We buy building plant for the works departments of some forty towns, whose crews now carry stone slabs, glass and building boards by hand or wait for a crane.
We invite designs for a battery-powered, walk-behind vacuum lifter that one person can work.

1. Load: 600 kg close to the machine and 300 kg at full reach. Full reach puts the middle of a flat panel at least 800 mm ahead of the front wheels.
2. Panels from 1,000 x 2,000 to 1,500 x 3,000 mm, smooth or rough-sawn.
3. It picks slabs off bearers 100 mm high and sets them flat, upright, or (up to 300 kg) against a ceiling at 3.3 m. The panel must turn fully in its own plane and face either side of the machine.
4. At least 80 mm of fine sideways movement under load, without driving.
5. EN 13155 applies. After any single vacuum failure, the grip must still hold twice the rated load, flat or upright.
6. Unladen, it passes a 1,100 mm doorway. It weighs at most 1,500 kg, the limit of our tail lifts.
7. At least 4 km/h empty. It drives and holds with its rated load on falls of 2 degrees.
8. Thirty lifts on one charge, each with a 50 m carry and the return. It charges from a 230 V socket.
9. It works outdoors, in rain and stone dust.
10. Bearings, seals, hoses and fasteners must be obtainable from the general trade for ten years, as our workshops tender for spares separately.
11. We will call off 300 machines a year, at no more than EUR 24,000 each.
12. Bidders are expected to have the usual plant-builder's shop (machining, sheet work, welding, painting, assembly) and suppliers of castings, forgings, mouldings, plastics, hydraulics and electronics.

The designer's answer:

**What tips it, and what it must reach**

Two cases set the machine. At full reach, 300 kg hangs well ahead of the front wheels; close in, 600 kg must be lifted, tilted and driven. The worst place for tipping is an upright slab held ahead of the boom, because the grip itself adds 465 mm of reach.

Straddle legs under the load would save ballast, but they would run into the stack and its 100 mm bearers. I choose a counterbalanced machine on three wheels, which all stay on an uneven floor. A lift mast would reach the ceiling, but would need a second mechanism to reach forward. One telescopic boom does both.

The boom pivots 1,330 mm behind the front axle and 1,220 mm up, on a column that leans back 15 degrees. Reaching 800 mm past the 400 mm front tyres needs about 2,300 mm of boom; the ceiling needs only 1,930 mm at 57 degrees. I make it 1,680 mm drawn in and 2,450 mm out.

Ballast is about 570 kg of steel plate round the column, centred some 1.39 m behind the front axle: 790 kg m. The upright 300 kg slab takes 300 x 1.6 = 480 kg m. I estimate that 600 kg would tip the machine there, so 600 kg must never go right out. A load limiter therefore reads a load pin under the lift cylinder and the strokes of all three boom cylinders. It passes 600 kg held flat up to 675 mm out, as at 550 mm panels wider than about 1,250 mm would foul the front tyres. Those 125 mm take 1.5 x 600 x 0.125 = 113 kg m for the load, at a factor of 1.5 against tipping, 29 for the boom's own parts and 8 for the pads' width. The rear plate is therefore 150 mm thick; against one of 60 mm it adds 151 kg m. Hand-swung outriggers guard against tipping sideways; their castors clear the floor by 15 mm, so the three wheels keep their load.

**Gripping rough stone with half the vacuum gone**

Lip seals leak on sawn stone, so each pad has a 12 mm closed-cell sponge seal. Rubber treads stop the panel when the sponge is squeezed by a third. A 400 x 320 mm pad encloses 106,800 mm², which at the 75 kPa warning level holds 8.0 kN.

Four pads would leave the middle of a 3 m board unsupported, so I use six, on two separate circuits. Each circuit has two diagonal corner pads and one middle pad. With one circuit lost, the corner pads hold 16.0 kN of a flat, centred slab, 2.7 times 600 kg. Upright, three pads at a friction of 0.5 hold 12.0 kN, just over twice 600 kg. Pads 250 mm wide would hold 9.1 kN, only 1.5 times.

The end crossbars slide out in 95 mm steps, so pad centres span 1,300 to 2,060 mm one way. A choice of bolt holes gives 580 to 840 mm the other.

**Force on each axis**

- *Lift.* 600 kg at 2.38 m is 14.0 kN m; the boom and head add about 5.5. A 70 mm cylinder at 16 MPa, less 5 % for seals, gives 58 kN. Its lever is 430 mm with the boom level (25 kN m) and 349 mm right down (20 kN m, where 18.6 are needed).
- *Telescope.* Raised to 57 degrees, 600 kg and the moving parts push back with about 7 kN. The 55 mm cylinder would push 43 kN at the 18 MPa relief. Reckoned as 35 mm rod over its full 1,905 mm, it buckles at 42 kN. A port relief at 9.5 MPa limits it to 22.6 kN.
- *Tilt.* An upright 600 kg slab puts 600 x 9.81 x 0.465 = 2.7 kN m on the tilt pin. A direct cylinder can't turn the head from floor to ceiling, so it works through two pairs of links. It pulls 46 kN on an effective lever of 114 mm at the worst load: 5.3 kN m. The lever falls to 66 mm at one end of travel.
- *Side shift.* The front axle slides 100 mm on two 40 mm rods. Shifting the head instead would add weight at the boom's tip. The price is that the chassis yaws by up to 4 degrees.
- *Travel.* With 600 kg on a 2 degree fall, slope and rolling resistance (taken as 2 %) need 1,080 N, or 162 N m at the 300 mm drive wheel. A 1,200 W unit would give 115 N m rated: enough for ramps, not for climbing all day. The 1,800 W unit gives 172 N m rated and 290 peak. Its wheel is rated for 1,200 kg, as some 1,100 rest on it with 600 kg held high and the boom drawn in.
- *Swing and rotation.* These are turned by hand and locked by sprung plungers. Motors would cost money and hang weight on the boom. A loose dog allows 182 degrees each way, so a full turn is possible but the vacuum tubes can't wind up.

**A boom that slides under load**

The inner tube is 140 x 100 x 6 mm, the outer 160 x 120 x 6. Fully out, they overlap by about 415 mm between roller and tail plugs. The roller at the mouth carries most with 600 kg at 675 mm out: 9.4 kN m over 510 mm of overlap, and 8.2 kN of weight, make some 27 kN. The inner tube then sees about 95 MPa, and the outer about 110 at the lift pin; S355 yields at 355. A bare tube wall would bend under the roller. The roller therefore runs on a 94 x 3 mm strip of wear steel, welded along both edges under the tube's webs. Acetal pads and plugs guide the rest.

**Made 300 times a year**

The price limit favours laser-cut S355 plate and sawn hollow section, welded, with no dedicated press tools. Pin bores are reamed in line after welding, because welds pull. Where a boss or roller turns in a fork whose width comes from rolled tube, shim rings chosen at fitting set the end play.

Ballast is flame-cut plate: it needs no pattern, and cast iron would take more room. The arched hood is 4 mm ABS, vacuum-formed over one tool, with 1.5 degrees of draft; an injection mould this large would not pay. Pad brackets come to 1,800 a year, enough for gravity die casting in A356 with only the base, ear gap, bolt seats and holes machined.

**Bought parts, hoses and wires**

Cylinders, power pack, valves, drive unit, limiter and vacuum pumps are bought, as are bearings, shaft seals and fasteners to ISO and DIN sizes. Two 12 V, 120 Ah batteries feed the machine, with a charger on board.

Above the hood, hydraulics and vacuum stay apart: hand valves in the left cabinet, vacuum controls and control electrics in the sealed right one. Two oil pipes run along the boom's left side and two vacuum pipes along its right. Coiled tubes follow the telescope and the turning frame. The drive's cables drop through the tail beam into a slack loop for steering.

**Building and servicing it**

The chassis is welded and coated first. Then come axle, drive, tiller, outriggers and ballast, whose side slabs are slung from eye bolts and slid onto studs. The units under the hood and the cabinets follow, then the boom, head and pad frame. Each boom pin leaves once its cap is unscrewed. Six screws free the hood, and a removable key isolates the batteries from outside.

**Check against the brief**

The model doesn't have the outrigger switches of point 3 yet; it can't be released until they are in it.

1. Load and reach: met by calculation; 946 mm ahead of the tyres. Tipping to be tested.
2. Panels: sizes met; pads cover 900 x 1,700 mm at their closest. Sealing on rough-sawn stone is to be tested.
3. Handling: the ceiling position is met, 3,745 mm. Picking up 600 kg is met for the full width: with the boom 675 mm out, a 1,500 mm panel on its bearers clears the front tyres by some 25 mm. Turning is met: 182 degrees each way in the panel's plane, and 90 to either side. Tilt force at the ends of travel and stability with a slab swung sideways are to be tested. **Missed: nothing keeps a load from being lifted or carried with an outrigger folded.** A switch on each must prevent it unless the outrigger is pinned out. It has to see both the arm and the pin, as the pin also fits the empty hole; how it does so, its place clear of the front tyre, its lead into the chassis and its input at the limiter have to be worked out. Laden, the machine then needs about 1,650 mm of width.
4. Side movement: met, 100 mm at the axle.
5. Grip after a failure: met flat, for a centred slab. Upright, it isn't shown yet: an assumed friction of 0.5 gives 3 x 8.0 x 0.5 = 12.0 kN, where twice 600 kg is 11.8. The friction on wet stone is still to be measured; below 0.49 the pads must grow further, and would then grip fewer small panels. The rest of EN 13155 is open: its other clauses have to be checked, and its tests done, before release.
6. Doorway: met, 946 mm with the frame turned, the pads set close and the outriggers folded. Mass: met, about 1,400 kg: 1,380 for the parts and some 20 for oil, hoses and cables.
7. Speed: met, 5 km/h. Slope: whether the motor's rating is enough stays open, as 162 of 172 N m rests on a guessed rolling resistance. That has to be measured; above 2.3 % it climbs only short ramps, on the motor's peak of 290 N m, and long ones need a larger motor. Only the rear wheel drives and brakes; its brake and its grip on wet stone are to be tested.
8. Charge: I estimate 1.5 of 2.9 kWh for thirty lifts; to be tested. Charging from 230 V is met by the charger on board.
9. Rain and dust: to be tested.
10. Spares: met for bearings, shaft seals, hoses and fasteners. The sponge pad seals and the cabinet's lid gasket have our own shape, which no dealer stocks. Both are therefore cut from stock closed-cell EPDM sheet, 12 and 3 mm thick, to drawings that the workshops get and any gasket cutter can use: met. For the seals inside the hydraulic cylinders, the makers have yet to name sizes that the trade stocks.
11. Price: not costed; parts and hours must be added up against the EUR 24,000 before release. Hand-turned axes, one driven wheel, plate ballast and weldments without press tools serve it.

One more trade-off: the tubes to the outer pads must be changed for longer ones when the crossbars are drawn out.

design.py (build123d, millimetres) builds the pieces and their assembly, and ends with product, the parts list, where each made piece names the folder of its shop programs. Its other words: bodies: what moves as one, the first standing still; joins: how the copies of a body hold; joints: a tree, each at 0 in the pose drawn; stops: copies that meet at the end of a range; loops: pins that close a linkage; couples: gears, screws, belts and cables; followers: pushed along until they touch; rolls: how it runs on the floor; cables: drawn only; order: each copy with the way it comes from, and how far; show: about six seconds of the product at work; along: threaded on before the wire is fixed; pushed: stays until it is moved on; carries: the load of its use; yearly: how many are made in a year; spec: the ratings, loads, sizes and flows of such a product; drives: what moves each axis; tools: tool points with their payload; unit: two parts of one bought reducer or screw. Part 1 of 6:

FILE: design.py
"""Mobile vacuum slab lifter, 600 kg, with six sponge pads. x runs rearward from the front axle, y to the operator's right."""

from collections import namedtuple
from functools import cache
from math import asin, atan2, cos, degrees, dist, radians, sin, sqrt, tan

from build123d import *


# Fits
PLAY = 0.25  # end play at each side of a pivot
PIN_FIT = 0.05  # pins lie this much under their H7 seats
ROD_FIT = 0.08  # the same, with room for hard chrome
RACE_FIT = 0.03  # interference of a bearing ring that is pressed
LEAD_IN = 0.8  # chamfer on bores, spigots and shaft ends
PITCH = {3: 0.5, 4: 0.7, 5: 0.8, 6: 1, 8: 1.25, 10: 1.5, 12: 1.75, 16: 2, 20: 2.5}  # ISO 261 coarse threads
CLEAR = {3: 3.2, 4: 4.5, 5: 5.5, 6: 6.6, 8: 9, 10: 11, 12: 13.5, 16: 17.5, 20: 22}  # ISO 273 clearance holes
G14, G14_PITCH = 13.16, 1.337  # ISO 228 G1/4
PIN_HOLE = 12.5  # for the 12 mm lock pins and pad bolts, with room for welding to move it
PLATE_T = 15  # lugs, cheeks and nose plates
SHIM_RING, SHIM_RING_T = {10: 16, 25: 35, 30: 42, 40: 50}, 1  # DIN 988, in each fork that takes its width from a tube; chosen at fitting to leave the end play

# Chassis
FLOOR_Z, FLOOR_T = 140, 5
DECK = FLOOR_Z + FLOOR_T
HALF_W, TUB_X, PANEL_T, WALL_T = 310, 220, 3, 6
RAIL_H, RAIL_W, RAIL_T = 100, 50, 5
RAIL_TOP = DECK + RAIL_H
PIVOT_X, PIVOT_Z, LEAN = 1330, 1220, 15
COLUMN_D, COLUMN_W, COLUMN_T = 200, 100, 8
COLUMN_TOP, COLUMN_CAP_T, EAR_T, EAR_Y = 125, 12, 20, 26  # the tube ends this far under the pivot
TAIL_H, TAIL_Z, TAIL_END = 160, 345, 1595
TAIL_TOP = TAIL_Z + TAIL_H
TAIL_WAY_X, TAIL_WAY_D = 1305, 40  # the drive's cables pass here
SKIRT_X, FOOT_END = 1085, 1160  # the base narrows to the column here
SNOUT_X, SNOUT_Y, SNOUT_T, SNOUT_TOP, SNOUT_LIP, SNOUT_END = -105, 200, 10, 452, 302, 460
KEEL_Y, KEEL_TOP = 21, 260
PACK_X, SHELF_T, PACK_HOLES = 390, 8, (140, 92)


def column_x(z, behind=0):
    """x at height z of a line that lies so far behind the column's axis."""
    return PIVOT_X - (PIVOT_Z - z) * tan(radians(LEAN)) + behind / cos(radians(LEAN))


TUB_END = column_x(RAIL_TOP, -COLUMN_D / 2)
WALL_FACE = -COLUMN_D / 2 - WALL_T

# Hood
HOOD_CENTRE, HOOD_R, HOOD_T = (930, -935), 1650, 4
HOOD_TOP_Y, HOOD_Y, SHOULDER_R, HEM_R, SNOUT_R = 258, 314.6, 1586, 1558, 1617
HOOD_DRAFT, HOOD_FILLET, HOOD_GAP, HOOD_TRIM_R = 1.5, 8, 3, 12
SCOOP_X, SCOOP_Z, SCOOP_Y, SCOOP_TILT, SCOOP_SLOPE, SCOOP_RIM, SCOOP_CENTRE = 560, 640, 75, 20, 50, 6, (865, -977)
SLOT_X, SLOT_Y = 750, 50
HOOD_SCREW_R, HOOD_SCREW_X = 1569, (290, 650, 1010)
PANEL_R = 1579

# Ballast
WEIGHT_T, OUTER_WEIGHT_T, WEIGHT_Z, WEIGHT_TOP = 90, 100, 255, 520
WEIGHT_BOLT_X, WEIGHT_BOLT_Z, WEIGHT_SINK = (1185, 1385), 430, 24
WEIGHT_BOLT_L, SLING_X = 220, (1150, 1430)  # the side slabs are slung from two tapped holes and slid onto studs
REAR_WEIGHT_T, REAR_WEIGHT_Y, HANGER_HOLE_Y, EYE_Y = 150, 240, 25, 70

# Front axle and side shift
WHEEL_D, TYRE_W, TRACK = 400, 100, 810
AXLE_Z = WHEEL_D / 2
SHIFT, ROD_D, ROD_X, ROD_SPIGOT = 100, 40, 55, 32
SHIFT_BOSS_Y, SHIFT_BOSS_L, SHIFT_CYL_Z, SHIFT_HOLES = 160, 45, 285, (76, 36)
END_Y, END_T = 260, 25
STUB_Y = END_Y + END_T
ROD_SHORT = 1.5  # the shift rods end so far inside the end plates, so that the caps clamp a thin-rolled plate too
SEAT_D, SPIGOT_D, COLLAR_D = 40, 45, 52  # stub axles, steering stem and spindle
STUB_COLLAR, BEARING_D, BEARING_W, BEARING_GAP = 18, 80, 18, 34  # bearing 6208
HUB_END = STUB_COLLAR + 2 * BEARING_W + BEARING_GAP
WHEEL_FLANGE, WHEEL_FLANGE_T, RIM_T, WHEEL_PCD, RIM_D = 50, 14, 8, 130, 220
WASHER_T = 5

# Hinges of the tiller and the outriggers: each turns on a sleeve that is clamped between two shims
HINGE_BORE, HINGE_SLEEVE_D, HINGE_SLEEVE_L, HINGE_SHIM_D, HINGE_SHIM_T = 16.5, 24, 61, 34, 1
HINGE_GAP = HINGE_SLEEVE_L + 2 * HINGE_SHIM_T

# Steering and tiller
WHEELBASE, DRIVE_D, DRIVE_Y = 1450, 300, 62
FORK_Z, FORK_T, LEG_T, FORK_R, PEG_D = 310, 15, 12, 120, 24
DRIVE_BOLT_R, DRIVE_BOLT_AT, MOTOR_D, DRIVE_FLANGE_R = 75, (25, 68, 112, 155), 120, 84
FORK_SHIM_T = 2  # the legs are welded on a spacer, this much wide of the drive at each side
LEG_Y = DRIVE_Y + FORK_SHIM_T
TAPER_D, TAPER_T, TAPER_SEAT = 68, 19, 29  # bearing 32008, with its seal in the same seat
LIP_SEAL_W, GREASE_Z = 8, 540
STEM_SHOULDER, STEER_TUBE_D, STEER_TUBE_L = 337, 80, 260
STEER_TUBE_Z = STEM_SHOULDER + TAPER_T - TAPER_SEAT
STEM_TOP = STEER_TUBE_Z + STEER_TUBE_L + TAPER_T - TAPER_SEAT
DUST_CAP_T, DUST_RIM_T, BLOCK_L, BLOCK_T, BLOCK_W = 18, 6, 90, 50, HINGE_GAP
BLOCK_Z = STEM_TOP + DUST_CAP_T
KEY_W, KEY_H, KEY_L, KEY_SINK = 12, 8, 45, 5  # DIN 6885 for a 40 mm shaft: 155 MPa with 400 N on the folded tiller
KEY_Z, KEYWAY_TO = BLOCK_Z + KEY_L / 2 + 1, SEAT_D / 2 + KEY_H - KEY_SINK + 0.3
TILLER_X, TILLER_Z, TILLER_LEAN, TILLER_FOLD = 1560, 690, 8, 70
ARM_D, ARM_W, ARM_BACK, ARM_FROM, ARM_TO = 80, 50, 20, 55, 545
TILLER_EAR_T, TILLER_CHEEK_T, TILLER_END = 5, 8, 1630
GAS_FOOT, GAS_TOP, GRIP_BOLT = (40, -25), (40, 200), 22
SENSOR_R, SENSOR_AT, SENSOR_L, DRIVE_ZONE = 40, 195, 40, (10, 60)  # the machine drives only with the tiller folded this far
SENSOR_GAP = 1.5  # 1 to 2 with the tiller's end play, and the sensor is sure to 3.2
STRIP_W, STRIP_T, STRIP_SCREW_Y, STRIP_SCREW_Z, ARM_SLOT = 40, 2, 14, (125, 300, 475), (100, 20)
CLIP_R, CLIP_D, CLIP_SCREW = 104, 18, 17  # the drive's cables are clipped under the fork's crown

# Outriggers
TUBE, TUBE_T, TUBE_CAP_T = 60, 4, 3
HINGE_X, HINGE_Y, RIGGER_Z, RIGGER_L, RIGGER_HEEL = 405, 372, 165, 425, 42
HINGE_BACK_T, HINGE_DISC_T, HINGE_DISC_R, LOCK_R = 8, 8, 62, 40
HINGE_STOP_D, HINGE_SPARE = 16, (HINGE_GAP - TUBE) / 2
CASTOR_AT, CASTOR_H, CASTOR_D, CASTOR_TRAIL, CASTOR_STEM = 385, 130, 90, 24, 16
RIGGER_LUG_AT, RIGGER_LUG_R, RIGGER_LUG_T = 335, 14, 10
CASTOR_Z = CASTOR_H + 15  # the castors clear a level floor, so that the three wheels keep their load

# Boom: x along it from the pivot, forward negative
BOOM_ANGLE, LIFT_RANGE = -5, (-18, 57)
BOOM_H, BOOM_W, BOOM_T, BOOM_Z, BOOM_FRONT, BOOM_REAR, BOOM_MITRE = 160, 120, 6, 140, -1140, 118, 10
COLLAR_X, COLLAR_L, COLLAR_T, COLLAR_LOW, COLLAR_EAR_R = -1200, 100, 8, 18, 10
COLLAR_Y = BOOM_W / 2 + COLLAR_T
ROLLER, ROLLER_D = (-1170, 45), 44
WEAR_X, WEAR_L, WEAR_W, WEAR_T, SHIM_T, WEAR_HOLES = -1172, 50, 70, 8, 1.5, 40
LIFT_PIN, LIFT_FOOT, TELE_PIN = (-445, -65), (745, 225), (-135, 0)
CLAMP_X, PIPE_D, PIPE_GAP, CLAMP_H, CLAMP_PAD_T, CLAMP_Z = (-1120, -130), 12, 28, 26, 8, 158
PIPE_Y = COLLAR_Y + CLAMP_H / 2
PIPE_FROM, PIPE_TO, COUPLING_GRIP, CLAMP_SLIT = COLLAR_X - 20, CLAMP_X[1] + 45, 16, 0.6

# Inner boom and nose: from the tilt pin, along the boom
REACH, STROKE, DRAWN_OUT, TILT_Z = 1680, 770, 680, 10
INNER_H, INNER_W, INNER_FROM, INNER_L = 140, 100, 335, 1430
INNER_Z = BOOM_Z - TILT_Z
TRACK_W, TRACK_T, TRACK_SPARE = 94, 3, 30  # the strip that the roller runs on, and how far it goes past each end of the stroke
PLUG_X, PLUG_D, PLUG_SPIGOT, PLUG_H, PLUG_EDGE = (1650, 1695, 1740), 30, 16, 3.6, 27
NOSE_Y, NOSE_REAR, NOSE_ARM, NOSE_TOP, NOSE_END, BULKHEAD_T = BOOM_W / 2, 365, 255, 320, 840, 10
GUIDE, KNEE, TILT_FOOT, TELE_EYE = (191, 57), (62, 255), (788, 288), (410, -TILT_Z)
EYE_W, PUSH_T, LINK_Y, LINK_W, PUSH_BOW = 30, 20, 37, 58, 54
TILT_RANGE = (-16, 125)  # the cylinder's stroke, from square under the boom; with the lift the pads turn 180, from floor to ceiling

# Head: from the tilt pin, plumb
CRANK, HEAD_LOW = (-110, -5), -105
HUB_X, SWING_Z, LUG_Y, LUG_T, LUG_R, LUG_H, INDEX_R = -26, -215, 37, 12, 105, 122, 80
BUSH = {25: (28, 21.5, 35, 1.5), 30: (34, 26, 42, 2), 40: (44, 26, 53, 2)}  # ISO 3547 flanged bushes: seat, length, flange, its thickness
SWING_GAP = LUG_Y + BUSH[30][3] + PLAY
SWING_STOP = 91  # the stops lie past the outer index holes, so that the plunger drops in first
DISC_D, DISC_T, TURN_LOCK_R, TURN_HOLES = 250, 15, 100, 8
Plunger = namedtuple("Plunger", "pin thread pitch")
SWING_PLUNGER, TURN_PLUNGER = Plunger(20, 30, 2), Plunger(12, 20, 1.5)  # 600 kg swung sideways put 22.5 kN on the swing's pin: 205 MPa in bending
PLUNGER_PULL, PLUNGER_L, SWING_HOLE = 14, 70, SWING_PLUNGER.pin + 0.5
DOG_R, DOG_AT, DOG_D, DOG_L, DOG_RIM = 70, 135, 16, 7, (24, 1.5)  # the rotation's stop: a loose dog between hub and frame
DOG_SLOT, DOG_GROOVE = 17, 165  # it runs so far each way in the centre plate and in the hub disc
TURN_STOP = DOG_SLOT + DOG_GROOVE
DISC_HOLES = [(s * (LUG_Y - LUG_T / 2), s * 95) for s in (1, -1)]  # under the lugs: they hold the disc for milling and welding
FRAME_DROP = LUG_H + DISC_T + BUSH[40][3] + PLAY

# Pad frame: from the top of its centre plate
CENTRE_W, CENTRE_T, SLEEVE_D, SLEEVE_L, THRUST_T = 400, 10, 62, 54, 13
RAIL_X, CROSSBAR_Y, CROSSBAR_L, RUNG_Y, RUNG_HOLE = 170, 650, 940, (170, 410), 30
TUBE_Z = -CENTRE_T - TUBE / 2
PAD_X, PAD_STEP, PAD_STEPS = 290, 65, 3
SLIDE, SLIDE_L, SLIDE_PIN_Y, SLIDE_STEP, SLIDE_STEPS = 50, 540, 560, 95, 5
PAD_L, PAD_W, PAD_R, PAD_T, SEAL_T, SEAL_W = 400, 320, 40, 15, 12, 15
TREAD_L, TREAD_W, TREAD_R, TREAD_T, TREAD_Y = 260, 30, 8, 8, (42, 130)
BRACKET_D, BRACKET_T, BRACKET_BOLT, BRACKET_EAR_T, BRACKET_EAR_H, BRACKET_RIB_X = 200, 14, 48, 9, 72, 28
BRACKET_HOLES, PORT_Y = (116, 116), 80
PAD_TOP = TUBE_Z - BRACKET_BOLT
SHEET_TOP = PAD_TOP - PAD_T - TREAD_T
SHEET_L, SHEET_W, SHEET_T, SHEET_X = 2440, 1220, 15, -80
MANIFOLD_Y, MANIFOLD_HOLES = 150, 44

# Cabinets: x, z of the lower front corner, then length, height and depth
VALVE_BOX, POWER_BOX = (1100, 635, 235, 300, 210), (1095, 570, 280, 430, 210)
BOX_T, BOX_BEND, BOX_LIP, LID_EDGE = 2, 2, 26, 30
BOX_BOLTS = {s: [(round(column_x(z, behind)), z) for z in rows for behind in (-35, 55)] for s, rows in ((-1, (690, 765)), (1, (665, 900)))}
LEVER_X, LEVER_Y, LEVER_Z, LEVER_SWING = [1145 + 36 * k for k in range(4)], -150, 905, 14
HOSE_EXIT, BOOM_HOSE_EXIT = [(1165, -172), (1235, -172)], [(1303, -147), (1303, -215)]
BLOCKED_PORTS = [(LEVER_X[k], LEVER_Y + 48 * s) for k, s in ((1, -1), (1, 1), (2, 1), (3, -1), (3, 1))]  # lowering, raising, running out, tilting down and up
HOSE_NUT, PORT_PITCH = 19, 34  # G1/4 hose ends, with room for the spanner between them
HORN_AT, VENT_AT, GASKET_T, GASKET_GAP, GASKET_W = (-225, 715), (132, 915), 3, 2, 12
PANEL_HOLE = 22.3  # IEC 60947-5-1
BUTTONS = [(165, 965), (225, 965), (165, 910), (225, 910), (195, 862), (195, 815)]  # y, z on the rear face
POST_X, POST_Y, POST_W, POST_H, POST_HOLES = 1285, 162, 25, 100, 40
POWER_ENTRY, TILLER_EXIT, ENTRY_D, EXIT_D = (150, 635), (1325, 625), 63, 40
EXIT_LANES = {"motor 1": (-9, -5, 8), "motor 2": (9, -5, 8), "brake": (0, -12, 5), "tiller": (9, 7, 7), "sensor": (-9, 7, 4), "horn": (0, 3, 4)}  # x, z and the cable's size
GLAND_X = 1150
BOARD_AT, BOARD_L, BOARD_W, BOARD_T, BOARD_HOLES, BOARD_POST = (1215, 910), 220, 130, 1.6, (208, 118), 12
BOARD_SCREWS = [(i * BOARD_HOLES[0] / 2, j * BOARD_HOLES[1] / 2) for i in (-1, 0, 1) for j in (-1, 1)]
BOARD_PLUGS = {  # keyed plugs: the machine's along the lower edge, the panel's along the upper
    **{name: (90 - 11.5 * k, -48) for k, name in enumerate(("supply", "blue pump", "red pump", "blue switch", "red switch", "blue release", "red release", "contactor"))},
    **{name: (x, -48) for name, x in (("controller", -6), ("limiter", -27), ("hand valve", -52), ("blue warning", -75), ("red warning", -94))},
    **{name: (-85 + 22 * k, 48) for k, name in enumerate(("stop", "release", "selector", "key", "lamp", "buzzer"))},
}
CONTROLLER_AT, CONTROLLER_HOLES, CONTROLLER_POST = (1235, 760), (160, 90), 10

# Under the hood
BATTERY_X, BATTERY_Y, BATTERY = 695, 148, (407, 174, 215)
BATTERY_PLAY, BATTERY_STOP, BATTERY_PAD = 2, (20, 100), (240, 50, 6)
TRAY_L, TRAY_W, TRAY_T, TRAY_HOLES = 300, 220, 6, (260, 198)
POST_L = BATTERY[2] + 4  # the tray squeezes its sponge pads by a third
TRAY_Z = DECK + POST_L
TANK_L, TANK_W, TANK_H, TANK_Y, TANK_END_T, TANK_PORTS = 260, 80, 140, 45, 10, (32, 72, 114)
PUMP_Y, PUMP_HOLES = -46, (170, 56)
CONTACTOR_AT, FUSE_AT, CHARGER_AT, LIMITER_AT = (235, 415), (110, 375), (-160, 300), (160, 250)  # y, and height along the rear wall
UNIT_HOLES = {"contactor": 70, "fuse": 100, "charger": 220, "limiter": 150, "isolator": 70}
LIMITER_BOX, SOCKET_PITCH, SOCKET_L = (128, 80, 38), 22, 12
INLET_AT, EARTH_AT = (-272, 410), (-282, 365)
ISOLATOR_AT, ISOLATOR_D, ISOLATOR_L, ISOLATOR_STUDS, ISOLATOR_STUD_L = (-260, 480), 44, 40, {"battery": -12, "loads": 12}, 16
INTERLOCK_X, INTERLOCK_H, INTERLOCK_OFF = -85, 400, 12  # the interlock lead: its place across the charger, its height along the rear wall, and how far it lies off it
WALL_WINDOWS, WALL_HOLE = [(POWER_ENTRY[0], 505), (HOSE_EXIT[0][1], 440)], 76

# Cylinders: closed is from pin to pin, neck and front from the rear pin, ports the side that they face
Ram = namedtuple("Ram", "bore rod tube stroke closed pin eye rod_eye neck front ports")
LIFT_CYL = Ram(70, 40, 83, 550, 815, 30, 40, BOOM_W - 2, 48, 755, 180)
TELE_CYL = Ram(55, 35, 65, STROKE, REACH - TELE_EYE[0] + TELE_PIN[0], 25, EYE_W, EYE_W, 33, 895, 90)
TILT_CYL = Ram(70, 32, 80, 280, 475, 25, EYE_W, EYE_W, 33, 408, 180)
RAM_BASE, PISTON_L, GLAND_L, BLOCK_H = 18, 40, 14, 44
STROKE_HEAD, LOAD_HEAD = (18, 20), (24, 14)  # diameter and height of the housings of the stroke sensors and the load pin
CAP_T, PIN_HEAD_T, CAP_D = 6, 5, {25: 34, 30: 40, 40: 52}
PIN_FLATS, FLAG_RIM, FLAG_TIP = {d: d + 3 for d in CAP_D}, 6, 11  # a flag on two flats of its head keeps each pin from turning
FLAG_SCREW = {d: head / 2 + 14 for d, head in CAP_D.items()}
FLAG_TURN = {"pivot": 90, "lift": 100, "tilt": 20, "foot": 0, "swing": 90, "telescope foot": 60, "telescope eye": 180, "guide": 20, "tilt foot": 180, "knee": 180, "crank": -60, "roller": 90}
LONG_FORK, PIN_SPARE = 2 * (NOSE_Y + PLATE_T), 1  # the cap seats on the pin, however wide the fork's tube is rolled
LONG_PIN, ROLLER_PIN = LONG_FORK + PIN_SPARE, 2 * COLLAR_Y + PIN_SPARE
LINK_PIN = 2 * (LINK_Y + PLATE_T)
FOOT_PIN = 2 * (KEEL_Y + PLATE_T)
SWING_PIN = 2 * (SWING_GAP + PLATE_T)
UP = (Align.CENTER, Align.CENTER, Align.MIN)
DOWN = (Align.CENTER, Align.CENTER, Align.MAX)

# Where the links stand
COLUMN = Pos(PIVOT_X, 0, PIVOT_Z) * Rot(0, LEAN, 0)
WALL = Location(Plane((column_x(DECK, -COLUMN_D / 2), 0, DECK), (0, -1, 0), (-cos(radians(LEAN)), 0, sin(radians(LEAN)))))
BOOM = Pos(PIVOT_X, 0, PIVOT_Z) * Rot(0, BOOM_ANGLE, 0)
NOSE = BOOM * Pos(-REACH - DRAWN_OUT, 0, TILT_Z)
HEAD = Pos(NOSE.position)
HUB = HEAD * Pos(HUB_X, 0, SWING_Z)
FRAME = HUB * Pos(0, 0, -FRAME_DROP)
STEM = Pos(WHEELBASE, 0, 0)
DRIVE = Pos(WHEELBASE, 0, DRIVE_D / 2) * Rot(-90, 0, 0)
TILLER = Pos(TILLER_X, 0, TILLER_Z) * Rot(0, TILLER_LEAN, 0)
GRIP = TILLER * Pos(ARM_BACK, 0, ARM_TO)
SIDES = (-1, 1)
FLIP = Rot(180, 0, 0)


def spot(frame, x, y, z):
    """A point of a link, in the machine's coordinates."""
    return [round(v, 3) for v in (frame * Pos(x, y, z)).position]


def way(frame, x, y, z):
    """A direction of a link, in the machine's coordinates."""
    return [round(v, 6) for v in ((frame * Pos(x, y, z)).position - frame.position).normalized()]


def side(y):
    """Stands a plate upright along the machine, with its underside at y."""
    return Pos(0, y, 0) * Rot(90, 0, 0)


def pair(inner, t, frame=Pos()):
    """Two upright plates, left and right, with their inner faces so far from the middle."""
    return [frame * side(-inner), frame * side(inner + t)]


def across(point, y, toward):
    """Lays a round piece across the machine at point (x, z), its axis pointing to that side."""
    return Pos(point[0], y, point[1]) * Rot(-90 * toward, 0, 0)


def facing(x, y, z, toward):
    """Stands a piece across the machine: its z points rearward (1) or forward (-1), its y up."""
    return Location(Plane((x, y, z), (0, toward, 0), (toward, 0, 0)))


def aimed(start, end):
    """At start, with x pointing to end and y across the machine."""
    return Pos(start[0], 0, start[2]) * Rot(0, -degrees(atan2(end[2] - start[2], end[0] - start[0])), 0)


def grid(span):
    return [(i * span[0] / 2, j * span[1] / 2) for i in SIDES for j in SIDES]


def polar(radius, angle):
    return radius * cos(radians(angle)), radius * sin(radians(angle))


def arc_z(x, radius):
    """Height at x of an arc about the hood's centre."""
    return HOOD_CENTRE[1] + sqrt(radius**2 - (x - HOOD_CENTRE[0]) ** 2)


# Sketching tools


def outline(*corners):
    """A polygon to sketch with; a corner (x, y, r) is rounded."""
    if sum(a[0] * b[1] - a[1] * b[0] for a, b in zip(corners, corners[1:] + corners[:1])) < 0:
        corners = corners[::-1]
    with BuildSketch(mode=Mode.PRIVATE) as shape:
        Polygon(*[c[:2] for c in corners], align=None)
        for x, y, radius in (c for c in corners if len(c) == 3):
            fillet(shape.vertices().sort_by_distance((x, y, 0))[0], radius)
    face = shape.face()
    return face if face.normal_at().Z > 0 else -face


def wrapped(*circles):
    """The outline that runs anticlockwise round circles (x, y, r); r = 0 is a corner, r < 0 a hollow."""
    tangents = []
    for (x0, y0, r0), (x1, y1, r1) in zip(circles, circles[1:] + circles[:1]):
        out = degrees(atan2(y1 - y0, x1 - x0) - asin((r1 - r0) / dist((x0, y0), (x1, y1)))) - 90
        tangents.append([Vector(x, y) + Vector(*polar(r, out)) for x, y, r in ((x0, y0, r0), (x1, y1, r1))])
    edges = []
    for (a, b), (c, _), circle in zip(tangents, tangents[1:] + tangents[:1], circles[1:] + circles[:1]):
        edges.append(Edge.make_line(a, b))
        if circle[2]:
            edges.append(Edge.make_tangent_arc(b, b - a, c))
    return Face(Wire(edges))


def holes(d, *points):
    """Cuts round holes in the open sketch."""
    with Locations(*points):
        Circle(d / 2, mode=Mode.SUBTRACT)


def box_section(w, h, wall):
    """Cold-formed hollow section, EN 10219."""
    with BuildSketch(mode=Mode.PRIVATE) as section:
        RectangleRounded(w, h, 2 * wall)
        RectangleRounded(w - 2 * wall, h - 2 * wall, wall, mode=Mode.SUBTRACT)
    return section.sketch


def drilled(d, depth, *places):
    """Drills the open part down the z axis of each place."""
    with Locations(*places):
        Cylinder(d / 2, depth, align=DOWN, mode=Mode.SUBTRACT)


def tapped(d, depth, *places):
    """Blind tapped holes in the open part: the thread, and the tap drill three pitches further."""
    drilled(d, depth, *places)
    drilled(tap_drill(d), depth + 3 * PITCH[d], *places)


def tap_drill(d):
    return round(d - PITCH[d] + 0.01, 1)


def countersunk(d, *places):
    """Holes for ISO 10642 screws in the open part."""
    with Locations(*places):
        CounterSinkHole(CLEAR[d] / 2, 1.12 * d, counter_sink_angle=90)


def pin_holes(d, t, *points):
    """Reamed holes through the open plate, with a lead-in at both faces."""
    with Locations(*[Pos(*p, z) * Rot(0 if z else 180, 0, 0) for p in points for z in (0, t)]):
        CounterSinkHole(d / 2, d / 2 + LEAD_IN, counter_sink_angle=90)


def flag_screw(name, d, point):
    """Where the flag of that pin is screwed down."""
    return tuple(Vector(point) + Vector(polar(FLAG_SCREW[d], FLAG_TURN[name])))[:2]


def flag_hole(name, d, point, face=0):
    """The blind hole for that screw in the open plate; its underside faces outward on the right of the machine."""
    tapped(6, 9, Pos(*flag_screw(name, d, point), face) * Rot(0 if face else 180, 0, 0))


def hexagon(flats, z0, z1):
    """Adds a hexagon about z to the open part."""
    with BuildSketch(Plane.XY.offset(z0), mode=Mode.PRIVATE) as section:
        RegularPolygon(flats / 2, 6, major_radius=False)
    extrude(section.sketch, amount=z1 - z0)


def turned(*profile):
    """The half section of a round piece, as (radius, z); a corner (radius, z, c) is chamfered."""
    with BuildSketch(Plane.XZ, mode=Mode.PRIVATE) as section:
        Polygon(*[p[:2] for p in profile], align=None)
        for radius, z, size in (p for p in profile if len(p) == 3):
            chamfer(section.vertices().sort_by_distance((radius, z, 0))[0], size)
    return section.sketch


def thread_end(z, length):
    """Profile of an M20 end for a lock nut, with its relief, from a shoulder at z."""
    return [(8, z), (8, z + 4), (10, z + 6), (10, z + length, 1.8), (0, z + length)]


# Chassis


def make_floor():
    with BuildPart() as floor:
        with BuildSketch():
            half = [(SNOUT_X, SNOUT_Y), (TUB_X, SNOUT_Y), (TUB_X, HALF_W), (TUB_END, HALF_W), (SKIRT_X, COLUMN_W / 2 + 8), (FOOT_END, COLUMN_W / 2 + 8)]
            add(outline(*half, *[(x, -y) for x, y in reversed(half)]))
            holes(20, (TUB_X / 2, 0), (SNOUT_END + 100, 0), (column_x(DECK), 0))  # drains
        extrude(amount=FLOOR_T)
    return floor.part


def box_tube(w, h, wall, length):
    """A sawn length along x, from 0."""
    with BuildPart(mode=Mode.PRIVATE) as tube:
        with BuildSketch(Plane.YZ):
            add(box_section(w, h, wall))
        extrude(amount=length)
    return tube.part


def make_side_rail():
    with BuildPart() as rail:
        add(box_tube(RAIL_W, RAIL_H, RAIL_T, round(TUB_END - TUB_X)))
    return rail.part


def make_cross_member():
    with BuildPart() as member:
        add(box_tube(RAIL_W, RAIL_H, RAIL_T, 2 * (HALF_W - RAIL_W)))
        drilled(6, RAIL_T, Pos(HALF_W - RAIL_W, 0, RAIL_H / 2))  # vent
    return member.part


def make_keel():
    with BuildPart() as keel:
        with BuildSketch():
            top = KEEL_TOP + 160
            add(outline((TUB_X + RAIL_W, DECK), (column_x(DECK, WALL_FACE), DECK), (column_x(top, WALL_FACE), top), (column_x(top, WALL_FACE) - 25, top, 10), (LIFT_FOOT[0] + 90, KEEL_TOP, 60), (TUB_X + RAIL_W, KEEL_TOP, 10)))
            with Locations((520, (DECK + KEEL_TOP) / 2)):
                SlotOverall(160, 45, mode=Mode.SUBTRACT)
        extrude(amount=PLATE_T)
        pin_holes(LIFT_CYL.pin, PLATE_T, LIFT_FOOT)
        flag_hole("foot", LIFT_CYL.pin, LIFT_FOOT)
    return keel.part


def make_snout_plate():
    with BuildPart() as plate:
        with BuildSketch():
            back = TUB_X + RAIL_W
            add(outline((SNOUT_X, DECK), (TUB_X, DECK), (TUB_X, RAIL_TOP), (back, RAIL_TOP), (back, DECK), (SNOUT_END, DECK), (SNOUT_END, DECK + 30), (back + 20, RAIL_TOP + 40, 40), (TUB_X + 15, SNOUT_TOP), (SNOUT_X, SNOUT_TOP)))
            with Locations(HOOD_CENTRE):
                Circle(SNOUT_R - HOOD_GAP, mode=Mode.INTERSECT)
            holes(60.4, *[(s * ROD_X, AXLE_Z) for s in SIDES])  # side shift
            holes(52, (0, SHIFT_CYL_Z))
        extrude(amount=SNOUT_T)
        countersunk(8, *[Pos(x, SHIFT_CYL_Z + z, SNOUT_T) for x, z in grid(SHIFT_HOLES)])
    return plate.part


def make_snout_front():
    with BuildPart() as plate:
        with BuildSketch():
            Rectangle(2 * SNOUT_Y, SNOUT_LIP - FLOOR_Z - HOOD_GAP, align=(Align.CENTER, Align.MIN))
        extrude(amount=FLOOR_T)
    return plate.part


def make_wheel_wall():
    with BuildPart() as plate:
        with BuildSketch():
            Rectangle(HALF_W - PANEL_T - SNOUT_Y, SNOUT_TOP - RAIL_TOP - HOOD_GAP, align=(Align.CENTER, Align.MIN))
        extrude(amount=PANEL_T)
    return plate.part


def make_side_panel():
    with BuildPart() as panel:
        with BuildSketch():
            top, step, foot = HOOD_CENTRE[1] + HOOD_R, SNOUT_TOP - HOOD_GAP, RAIL_TOP - 2.8  # it stands on the rail's rounded corner
            add(outline((TUB_X, foot), (column_x(foot, WALL_FACE), foot), (column_x(top, WALL_FACE), top), (TUB_X + 25, top), (TUB_X + 25, step), (TUB_X, step)))
            with Locations(HOOD_CENTRE):
                Circle(PANEL_R, mode=Mode.INTERSECT)
            holes(6.4, *[(x, arc_z(x, HOOD_SCREW_R)) for x in HOOD_SCREW_X])  # for clinch nuts
        extrude(amount=PANEL_T)
    return panel.part


def wall_units(unit, at):
    return [(-at[0] + s * UNIT_HOLES[unit] / 2, at[1]) for s in SIDES]


def make_rear_wall():
    rise = lambda z: round((z - DECK) / cos(radians(LEAN)))
    with BuildPart() as wall:
        with BuildSketch():
            top, notch = arc_z(1075, HOOD_R), RAIL_H / cos(radians(LEAN))
            half = [(HALF_W - RAIL_W, 0), (HALF_W - RAIL_W, notch), (HALF_W, notch), (HALF_W, rise(top - HOOD_R + SHOULDER_R + 3), 15), (HOOD_TOP_Y, rise(top), 15)]
            add(outline(*half, *[(-c[0], *c[1:]) for c in reversed(half)]))
            holes(WALL_HOLE, *[(-y, height) for y, height in WALL_WINDOWS])  # for cables and hoses
            holes(6, *wall_units("contactor", CONTACTOR_AT), *wall_units("fuse", FUSE_AT), *wall_units("charger", CHARGER_AT), *wall_units("limiter", LIMITER_AT), (-EARTH_AT[0], EARTH_AT[1]))
            holes(PANEL_HOLE, (-INLET_AT[0], INLET_AT[1]))
            holes(ISOLATOR_D + 1, (-ISOLATOR_AT[0], ISOLATOR_AT[1]))  # for the battery isolator
            holes(6, *wall_units("isolator", ISOLATOR_AT))
        extrude(amount=WALL_T)
    return wall.part


def make_rear_shelf():
    with BuildPart() as shelf:
        with BuildSketch():
            add(outline((TUB_END, COLUMN_W / 2), (SKIRT_X, COLUMN_W / 2), (SKIRT_X, COLUMN_W / 2 + 8), (TUB_END, HALF_W)))
        extrude(amount=FLOOR_T)
    return shelf.part


SKIRT_RUN = (SKIRT_X - TUB_END, HALF_W - COLUMN_W / 2 - 8)


def make_rear_skirt():
    with BuildPart() as skirt:
        with BuildSketch():
            Rectangle(round(dist((0, 0), SKIRT_RUN)) - 22, RAIL_H - FLOOR_T, align=(Align.CENTER, Align.MIN))
        extrude(amount=FLOOR_T)
    return skirt.part


def on_column(x, z):
    """A point of the side view, across and along the column from the pivot."""
    p = (COLUMN.inverse() * Pos(x, 0, z)).position
    return p.X, p.Z


COLUMN_L = (PIVOT_Z - DECK) / cos(radians(LEAN))


def make_column():
    with BuildPart() as column:
        with BuildSketch(Plane.XY.offset(-COLUMN_TOP)):
            add(box_section(COLUMN_D, COLUMN_W, COLUMN_T))
        extrude(amount=-COLUMN_L)
        split(bisect_by=Plane((0, 0, -COLUMN_L), z_dir=(-sin(radians(LEAN)), 0, cos(radians(LEAN)))))
        drilled(40.4, COLUMN_W, across(on_column(WEIGHT_BOLT_X[0], WEIGHT_BOLT_Z), COLUMN_W / 2, 1))
        drilled(8, COLUMN_T, *[across(on_column(*p), s * COLUMN_W / 2, s) for s in SIDES for p in BOX_BOLTS[s]])
    return column.part


def make_column_cap():
    with BuildPart() as cap:
        with BuildSketch():
            RectangleRounded(COLUMN_D, COLUMN_W, 2 * COLUMN_T)
        extrude(amount=COLUMN_CAP_T)
    return cap.part


def make_column_ear():
    with BuildPart() as ear:
        with BuildSketch():
            foot = COLUMN_CAP_T - COLUMN_TOP
            add(wrapped((-80, foot, 0), (80, foot, 0), (0, 0, 52)))
            holes(70.4, (0, 0))
        extrude(amount=EAR_T)
    return ear.part


def bush_boss(outside, pin, length):
    """A sleeve that is welded in and then bored for flanged bushes."""
    with BuildPart(mode=Mode.PRIVATE) as boss:
        seat = BUSH[pin][0] / 2
        revolve(turned((seat, 0, LEAD_IN), (outside / 2, 0, LEAD_IN), (outside / 2, length, LEAD_IN), (seat, length, LEAD_IN)), Axis.Z)
    return boss.part


def boss_half(pin):
    """Half the length of a boss that stands between the nose plates or boom cheeks."""
    return NOSE_Y - SHIM_RING_T - PLAY - BUSH[pin][3]


def make_pivot_boss():
    return bush_boss(70, 40, 2 * boss_half(40))


def make_shift_boss():
    return bush_boss(60, 40, SHIFT_BOSS_L)


TAIL_FROM = column_x(TAIL_Z + TAIL_H / 2, COLUMN_D / 2)


def make_tail_beam():
    with BuildPart() as tail:
        with BuildSketch(Plane.YZ.offset(TAIL_END)):
            add(box_section(COLUMN_W, TAIL_H, COLUMN_T))
        extrude(amount=TAIL_FROM - TAIL_END - TAIL_H / 2)
        split(bisect_by=Plane((TAIL_FROM, 0, 0), z_dir=(cos(radians(LEAN)), 0, -sin(radians(LEAN)))))
        drilled(STEER_TUBE_D + 0.4, TAIL_H, Pos(WHEELBASE, 0, TAIL_H / 2))
        drilled(TAIL_WAY_D, TAIL_H, Pos(TAIL_WAY_X, 0, TAIL_H / 2))
        drilled(40.4, COLUMN_W, across((WEIGHT_BOLT_X[1], WEIGHT_BOLT_Z - TAIL_Z - TAIL_H / 2), COLUMN_W / 2, 1))
    return tail.part


def make_steering_tube():
    with BuildPart() as tube:
        bore, seat, outside, top = 30, (TAPER_D - RACE_FIT) / 2, STEER_TUBE_D / 2, STEER_TUBE_L
        revolve(turned((bore, TAPER_SEAT), (seat, TAPER_SEAT), (seat, 0, LEAD_IN), (outside, 0, LEAD_IN), (outside, top, LEAD_IN), (seat, top, LEAD_IN), (seat, top - TAPER_SEAT), (bore, top - TAPER_SEAT)), Axis.Z)
        drilled(6, outside, across((0, GREASE_Z - STEER_TUBE_Z), -outside, -1))
    return tube.part


def make_steering_peg():
    with BuildPart() as peg:
        Cylinder(PEG_D / 2, TAIL_Z - FORK_Z, align=UP)
    return peg.part


def make_weight_boss():
    with BuildPart() as boss:
        revolve(turned((0, 0), (20, 0, 3), (20, COLUMN_W, 3), (0, COLUMN_W)), Axis.Z)  # the welds lie in the chamfers, dressed flush
        tapped(20, 32, Pos(0, 0, COLUMN_W), Rot(180, 0, 0))
    return boss.part


def make_weight_hanger():
    with BuildPart() as hanger:
        with BuildSketch():
            with Locations((-60, 0)):
                Rectangle(60 + REAR_WEIGHT_T, COLUMN_W - 10, align=(Align.MIN, Align.CENTER))
        extrude(amount=WEIGHT_TOP - TAIL_TOP)
        countersunk(12, *[Pos(REAR_WEIGHT_T / 2, s * HANGER_HOLE_Y, WEIGHT_TOP - TAIL_TOP) for s in SIDES])
    return hanger.part


def weight_outline():
    front = lambda z: round(column_x(z, -COLUMN_D / 2)) + 10
    return outline((front(WEIGHT_Z), WEIGHT_Z), (TAIL_END, WEIGHT_Z), (TAIL_END, WEIGHT_TOP), (front(WEIGHT_TOP), WEIGHT_TOP))


def sling_holes(t):
    """For M12 eye bolts, in the top of the open slab."""
    tapped(12, 24, *[Pos(x, WEIGHT_TOP, t / 2) * Rot(-90, 0, 0) for x in SLING_X])


def make_inner_weight():
    with BuildPart() as weight:
        with BuildSketch():
            add(weight_outline())
            add(outline((WHEELBASE - 130, 0), (TAIL_END + 50, 0), (TAIL_END + 50, TAIL_Z), (WHEELBASE - 130, TAIL_Z, 30)), mode=Mode.SUBTRACT)  # room for the fork
            holes(CLEAR[20], *[(x, WEIGHT_BOLT_Z) for x in WEIGHT_BOLT_X])
        extrude(amount=WEIGHT_T)
        sling_holes(WEIGHT_T)
    return weight.part


def outer_weight(face):
    with BuildPart(mode=Mode.PRIVATE) as weight:
        with BuildSketch():
            add(weight_outline())
            holes(CLEAR[20], *[(x, WEIGHT_BOLT_Z) for x in WEIGHT_BOLT_X])
        extrude(amount=OUTER_WEIGHT_T)
        drilled(44, WEIGHT_SINK, *[Pos(x, WEIGHT_BOLT_Z, face) * Rot(0 if face else 180, 0, 0) for x in WEIGHT_BOLT_X])
        sling_holes(OUTER_WEIGHT_T)
    return weight.part


def make_left_weight():
    return outer_weight(OUTER_WEIGHT_T)


def make_right_weight():
    return outer_weight(0)


def make_rear_weight():
    with BuildPart() as weight:
        with BuildSketch():
            half = [(REAR_WEIGHT_Y, WEIGHT_Z), (REAR_WEIGHT_Y, WEIGHT_TOP), (COLUMN_W / 2 - 3, WEIGHT_TOP), (COLUMN_W / 2 - 3, TAIL_TOP)]
            add(outline(*half, *[(-y, z) for y, z in reversed(half)]))
        extrude(amount=REAR_WEIGHT_T)
        tapped(12, 24, *[Pos(s * y, z, REAR_WEIGHT_T / 2) * Rot(-90, 0, 0) for s in SIDES for y, z in ((HANGER_HOLE_Y, TAIL_TOP), (EYE_Y, WEIGHT_TOP))])
    return weight.part


def make_pack_shelf():
    with BuildPart() as shelf:
        with BuildSketch():
            RectangleRounded(PACK_HOLES[0] + 30, PACK_HOLES[1] + 40, 8)
            holes(8, *grid(PACK_HOLES))
        extrude(amount=SHELF_T)
    return shelf.part


def make_battery_post():
    with BuildPart() as post:
        Cylinder(10, POST_L, align=UP)
        tapped(8, 18, Pos(0, 0, POST_L))
    return post.part


def make_battery_stop():
    with BuildPart() as stop:
        with BuildSketch():
            RectangleRounded(*BATTERY_STOP, 3)
        extrude(amount=PLATE_T)
    return stop.part


# Hood


def skirt_y(radius):
    return HOOD_Y + (HEM_R - radius) * tan(radians(HOOD_DRAFT))


@cache
def hood_body(wall):
    """The hood as a solid, or the room inside a wall of that thickness."""
    cx, cz = HOOD_CENTRE
    lean, wider = (SNOUT_TOP - 280) * tan(radians(HOOD_DRAFT)), wall * tan(radians(45 - SCOOP_SLOPE / 2))
    with BuildPart(mode=Mode.PRIVATE) as scoop:
        with BuildSketch(Plane((SCOOP_X, 0, SCOOP_Z), (cos(radians(SCOOP_TILT)), 0, sin(radians(SCOOP_TILT))), (-sin(radians(SCOOP_TILT)), 0, cos(radians(SCOOP_TILT)))).offset(-wall)):
            with Locations((-330, 0)):
                RectangleRounded(660 + 2 * wider, 2 * (SCOOP_Y + wider), 30 + wider)
        extrude(amount=90, taper=-SCOOP_SLOPE)
        with Locations(across(SCOOP_CENTRE, 0, 1) * Rot(0, 0, 90)):
            Cylinder(HOOD_R - wall, 2 * HOOD_TOP_Y, mode=Mode.SUBTRACT)
    with BuildPart(mode=Mode.PRIVATE) as body:
        with BuildSketch(Plane((cx, 0, cz), (0, 1, 0), (1, 0, 0)).rotated((0, 10, 0))):
            half = [(skirt_y(1100), 1100), (skirt_y(SHOULDER_R), SHOULDER_R, 2 * HOOD_FILLET), (HOOD_TOP_Y, HOOD_R, 2 * HOOD_FILLET)]
            add(outline(*half, *[(-c[0], *c[1:]) for c in reversed(half)]))
            if wall:
                offset(amount=-wall)
        revolve(axis=Axis((cx, 0, cz), (0, -1, 0)), revolution_arc=65)
        with BuildSketch(Plane.XY.offset(280)):
            nose, front, notch = SNOUT_Y + 3 + lean - wall, SNOUT_X - 8 + wall, TUB_X - 3 - lean + wall
            half = [(front, nose, 30 - wall), (notch, nose, 12 + wall), (notch, 400), (1160, 400)]
            add(outline(*half, *[(c[0], -c[1], *c[2:]) for c in reversed(half)]))
        extrude(amount=450, taper=HOOD_DRAFT, mode=Mode.INTERSECT)
        walls = body.faces().filter_by(lambda f: abs(f.normal_at().Z - sin(radians(HOOD_DRAFT))) < 0.01 and f.center().X < TUB_X + 20)
        drafted = [e for f in walls for e in f.edges()]
        fillet([e for e in drafted if drafted.count(e) == 1 and dist(((e @ 0.5).X, (e @ 0.5).Z), HOOD_CENTRE) > HEM_R - 200 and (e @ 0.5).Z > 290], HOOD_FILLET - wall)
        add(scoop.part, mode=Mode.SUBTRACT)
        crown = body.faces().filter_by(GeomType.CYLINDER).sort_by(SortBy.AREA).filter_by(lambda f: abs(f.radius - HOOD_R + wall) < 0.01)[-1]
        fillet(crown.inner_wires()[0].edges(), SCOOP_RIM - wall)
    return body.part


def hood_hem():
    """Side view of all that lies under the hood's lower edge."""
    with BuildSketch(Plane.XZ, mode=Mode.PRIVATE) as hem:
        with Locations(HOOD_CENTRE):
            Circle(SNOUT_R)
        add(outline((-300, 200), (1250, 200), (1250, SNOUT_TOP), (-300, SNOUT_TOP)), mode=Mode.INTERSECT)
        with Locations(HOOD_CENTRE):
            Circle(HEM_R)
        add(outline((-300, 200), (0, 200), (0, SNOUT_LIP), (-300, SNOUT_LIP)))
        add(outline((-300, 200), (1250, 200), (1250, 800), (-300, 800)), mode=Mode.INTERSECT)
    return hem.sketch


def hood_rear():
    """Plan of what is trimmed off at the rear wall and round the lift cylinder."""
    top, low = (round(column_x(arc_z(1075, r), WALL_FACE)) - HOOD_GAP for r in (HOOD_R, HEM_R))
    half = [(1250, 340), (low, 340), (low, HOOD_Y - 10, HOOD_TRIM_R), (top, HOOD_TOP_Y - 12), (top, SLOT_Y), (SLOT_X, SLOT_Y, 25)]
    return outline(*half, *[(c[0], -c[1], *c[2:]) for c in reversed(half)])


def make_hood():
    with BuildPart() as hood:
        add(hood_body(0))
        add(hood_body(HOOD_T), mode=Mode.SUBTRACT)
        extrude(hood_hem(), amount=400, both=True, mode=Mode.SUBTRACT)
        extrude(hood_rear(), amount=800, dir=(0, 0, 1), mode=Mode.SUBTRACT)
        drilled(7, 2 * HOOD_T, *[across((x, arc_z(x, HOOD_SCREW_R)), s * (HOOD_Y + 1), s) for x in HOOD_SCREW_X for s in SIDES])
    return hood.part


# Front axle


def make_shift_rod():
    with BuildPart() as rod:
        shaft, spigot, end = (ROD_D - ROD_FIT) / 2, (ROD_SPIGOT - PIN_FIT) / 2, STUB_Y - ROD_SHORT
        revolve(turned((0, -end), (spigot, -end, LEAD_IN), (spigot, -END_Y), (shaft, -END_Y, LEAD_IN), (shaft, END_Y, LEAD_IN), (spigot, END_Y), (spigot, end, LEAD_IN), (0, end)), Axis.Z)
        tapped(8, 18, Pos(0, 0, end), Pos(0, 0, -end) * Rot(180, 0, 0))
    return rod.part


def make_end_plate():
    with BuildPart() as plate:
        with BuildSketch():
            add(wrapped((-ROD_X, 0, 42), (ROD_X, 0, 42), (0, SHIFT_CYL_Z - AXLE_Z, 34)))
            holes(SPIGOT_D, (0, 0))
            holes(CLEAR[16], (0, SHIFT_CYL_Z - AXLE_Z))
        extrude(amount=END_T)
        pin_holes(ROD_SPIGOT, END_T, (-ROD_X, 0), (ROD_X, 0))
    return plate.part


def make_stub_axle():
    with BuildPart() as stub:
        spigot, seat = SPIGOT_D / 2 - 0.05, SEAT_D / 2 - 0.01
        revolve(turned((0, -END_T), (spigot, -END_T, 3), (spigot, 0), (COLLAR_D / 2, 0), (COLLAR_D / 2, STUB_COLLAR), (seat, STUB_COLLAR), (seat, HUB_END - 1, LEAD_IN), *thread_end(HUB_END - 1, 33)), Axis.Z)
    return stub.part


def make_wheel_hub():
    with BuildPart() as hub:
        seat, barrel, flange, low, high = (BEARING_D - RACE_FIT) / 2, 49.9, 80, STUB_COLLAR + BEARING_W, HUB_END - BEARING_W
        revolve(turned((35, low), (seat, low), (seat, STUB_COLLAR, LEAD_IN), (barrel, STUB_COLLAR, LEAD_IN), (barrel, WHEEL_FLANGE), (flange, WHEEL_FLANGE, LEAD_IN), (flange, WHEEL_FLANGE + WHEEL_FLANGE_T, LEAD_IN),
                       (barrel, WHEEL_FLANGE + WHEEL_FLANGE_T), (barrel, HUB_END, LEAD_IN), (seat, HUB_END, LEAD_IN), (seat, high), (35, high)), Axis.Z)
        drilled(12, WHEEL_FLANGE_T, *[Pos(*polar(WHEEL_PCD / 2, 72 * k), WHEEL_FLANGE + WHEEL_FLANGE_T) for k in range(5)])
    return hub.part


def make_bearing_spacer():
    with BuildPart() as spacer:
        revolve(turned((20.5, 0, 0.5), (25, 0, 0.5), (25, BEARING_GAP, 0.5), (20.5, BEARING_GAP, 0.5)), Axis.Z)
    return spacer.part


def make_nut_washer():
    with BuildPart() as washer:
        with BuildSketch():
            Circle(COLLAR_D / 2)
            holes(20.5, (0, 0))
        extrude(amount=WASHER_T)
    return washer.part


# Steering


def make_fork_crown():
    with BuildPart() as crown:
        with BuildSketch():
            Circle(FORK_R)
            with Locations((-PEG_D / 2, 0)):  # these two edges meet the peg at full lock
                Rectangle(FORK_R + PEG_D, 2 * FORK_R, align=(Align.MIN, Align.CENTER), mode=Mode.SUBTRACT)
            RectangleRounded(100, 2 * (LEG_Y + LEG_T) + 12, 10)
            holes(SPIGOT_D + 0.3, (0, 0))
            holes(5, (-CLIP_R, CLIP_SCREW))
        extrude(amount=FORK_T)
    return crown.part


def make_fork_leg():
    with BuildPart() as leg:
        with BuildSketch():
            top = FORK_Z - DRIVE_D / 2
            add(outline((-86, 0, 5), (86, 0, 5), (86, 50, 40), (42, top), (-42, top), (-86, 50, 40)))
            holes(MOTOR_D + 1, (0, 0))
            holes(CLEAR[8], *[polar(DRIVE_BOLT_R, a) for a in DRIVE_BOLT_AT])
        extrude(amount=LEG_T)
    return leg.part


def make_fork_shim():
    """Slid in between leg and drive; its thickness is chosen at fitting, from 1 to 3, so that the screws don't pull at the drive's case."""
    with BuildPart() as shim:
        with BuildSketch():
            Circle(DRIVE_FLANGE_R)
            Rectangle(2 * DRIVE_FLANGE_R, DRIVE_FLANGE_R, align=(Align.CENTER, Align.MAX), mode=Mode.SUBTRACT)
            holes(MOTOR_D + 1, (0, 0))
            holes(CLEAR[8], *[polar(DRIVE_BOLT_R, a) for a in DRIVE_BOLT_AT])
        extrude(amount=FORK_SHIM_T)
    return shim.part

def make_steering_stem():
    with BuildPart() as stem:
        spigot, seat, top = SPIGOT_D / 2, SEAT_D / 2 - 0.01, BLOCK_Z + BLOCK_T - 1
        collar = [(COLLAR_D / 2, FORK_Z + FORK_T), (COLLAR_D / 2, STEM_SHOULDER, 1.5)]  # the lower seal runs on it
        revolve(turned((0, FORK_Z), (spigot, FORK_Z, 8), (spigot, FORK_Z + FORK_T), *collar, (seat, STEM_SHOULDER), (seat, top, LEAD_IN), *thread_end(top, 33)), Axis.Z)
        with BuildSketch(Plane.YZ.offset(SEAT_D / 2 - KEY_SINK)):
            with Locations((0, KEY_Z)):
                SlotOverall(KEY_L, KEY_W, rotation=90)
        extrude(amount=KEY_H, mode=Mode.SUBTRACT)
    return stem.part


def make_dust_cap():
    """From its top face: the rim covers the tube, and the upper seal runs on the boss."""
    with BuildPart() as cap:
        bore, boss, rim = SEAT_D / 2 + 0.1, COLLAR_D / 2, STEER_TUBE_D / 2
        revolve(turned((bore, 0, 0.5), (rim, 0, 3), (rim, DUST_RIM_T, 0.5), (boss, DUST_RIM_T), (boss, DUST_CAP_T, 1.5), (bore, DUST_CAP_T, 0.5)), Axis.Z)
    return cap.part


def make_tiller_block():
    with BuildPart() as block:
        with BuildSketch():
            Rectangle(BLOCK_L, BLOCK_W)
            holes(SEAT_D + 0.02, (0, 0))
            Rectangle(KEYWAY_TO, KEY_W, align=(Align.MIN, Align.CENTER), mode=Mode.SUBTRACT)
        extrude(amount=BLOCK_T)
    return block.part


SENSOR_XZ = spot(TILLER, polar(SENSOR_R, SENSOR_AT)[0], 0, polar(SENSOR_R, SENSOR_AT)[1])[::2]


def tiller_cheek(sensor):
    with BuildPart(mode=Mode.PRIVATE) as cheek:
        with BuildSketch():
            front, gas = WHEELBASE - 50, spot(TILLER, GAS_FOOT[0], 0, GAS_FOOT[1])
            add(wrapped((front, BLOCK_Z + 1, 0), (TILLER_END, BLOCK_Z + 1, 0), (TILLER_END - 20, TILLER_Z - 25, 20), (TILLER_X, TILLER_Z, 28), (front + 15, BLOCK_Z + BLOCK_T - 15, 15)))
            holes(16.2, (TILLER_X, TILLER_Z))
            holes(10.2, (gas[0], gas[2]))
            if sensor:
                holes(12, tuple(SENSOR_XZ))
        extrude(amount=TILLER_CHEEK_T)
    return cheek.part


def make_tiller_cheek():
    return tiller_cheek(False)


def make_sensor_cheek():
    return tiller_cheek(True)


def make_tiller_tie():
    with BuildPart() as tie:
        with BuildSketch():
            Rectangle(BLOCK_W, 28, align=(Align.CENTER, Align.MIN))
        extrude(amount=TILLER_CHEEK_T)
    return tie.part


def make_tiller_ear():
    radius, start = dist((0, 0), GAS_FOOT), degrees(atan2(GAS_FOOT[1], GAS_FOOT[0]))
    spare = degrees(0.3 / radius)
    with BuildPart() as ear:
        with BuildSketch():
            add(wrapped((0, 0, 25), (*GAS_FOOT, 15), (*polar(radius, 0), 17), (ARM_BACK + 22, ARM_FROM + 40, 8), (ARM_BACK - 22, ARM_FROM + 40, 8)))
            with BuildLine():  # this lobe covers the sensor in the driving zone
                first, last = (SENSOR_AT + fold for fold in DRIVE_ZONE)
                lobe = CenterArc((0, 0), SENSOR_R + 10, first, last - first)
                Polyline(lobe @ 1, (0, 0), lobe @ 0)
            make_face()
            holes(HINGE_SLEEVE_D + 0.2, (0, 0))
            with BuildLine(mode=Mode.PRIVATE) as path:  # the slot's ends stop the tiller upright and folded
                CenterArc((0, 0), radius, start + spare, TILLER_FOLD - 2 * spare)
            SlotArc(path.edge(), 10.6, mode=Mode.SUBTRACT)
        extrude(amount=TILLER_EAR_T)
    return ear.part


STRIP_SCREWS = [(s * STRIP_SCREW_Y, z) for z in STRIP_SCREW_Z for s in SIDES]


def make_tiller_arm():
    with BuildPart() as arm:
        with BuildSketch(Plane.XY.offset(ARM_FROM)):
            add(box_section(ARM_D, ARM_W, 3))
        extrude(amount=ARM_TO - ARM_FROM)
        drilled(8.5, ARM_W, across((GAS_TOP[0] - ARM_BACK, GAS_TOP[1]), ARM_W / 2, 1), across((0, ARM_TO - GRIP_BOLT), ARM_W / 2, 1))
        drilled(4, 3, *[facing(ARM_D / 2, y, z, 1) for y, z in STRIP_SCREWS])
        with BuildSketch(Plane.YZ.offset(ARM_D / 2)):  # opening for the gas spring's eye
            with Locations((0, GAS_TOP[1])):
                SlotOverall(*ARM_SLOT, rotation=90)
        extrude(amount=-3, mode=Mode.SUBTRACT)
    return arm.part


def make_tiller_strip():
    with BuildPart() as strip:
        with BuildSketch():
            with Locations((0, STRIP_SCREW_Z[1])):
                RectangleRounded(STRIP_W, STRIP_SCREW_Z[2] - STRIP_SCREW_Z[0] + 24, 4)
            holes(CLEAR[4], *STRIP_SCREWS)
        extrude(amount=STRIP_T)
    return strip.part


# Outriggers: the arm runs along x from its hinge


def make_hinge_back():
    with BuildPart() as back:
        with BuildSketch():
            RectangleRounded(2 * HINGE_DISC_R + 16, TUBE + 2 * HINGE_DISC_T + 16, 5)
        extrude(amount=HINGE_BACK_T)
    return back.part


def make_hinge_disc():
    with BuildPart() as disc:
        with BuildSketch():
            Circle(HINGE_DISC_R)
            Rectangle(HINGE_DISC_R, 2 * HINGE_DISC_R, align=(Align.MAX, Align.CENTER))
            with Locations((HALF_W + HINGE_BACK_T - HINGE_Y, 0)):
                Rectangle(50, 200, align=(Align.MAX, Align.CENTER), mode=Mode.SUBTRACT)
            holes(16.2, (0, 0))
            holes(PIN_HOLE, *[polar(LOCK_R, a) for a in (-90, 0, 90)])
        extrude(amount=HINGE_DISC_T)
    return disc.part


def make_hinge_stop():
    with BuildPart() as stop:
        Cylinder(HINGE_STOP_D / 2, HINGE_GAP, align=UP)
    return stop.part
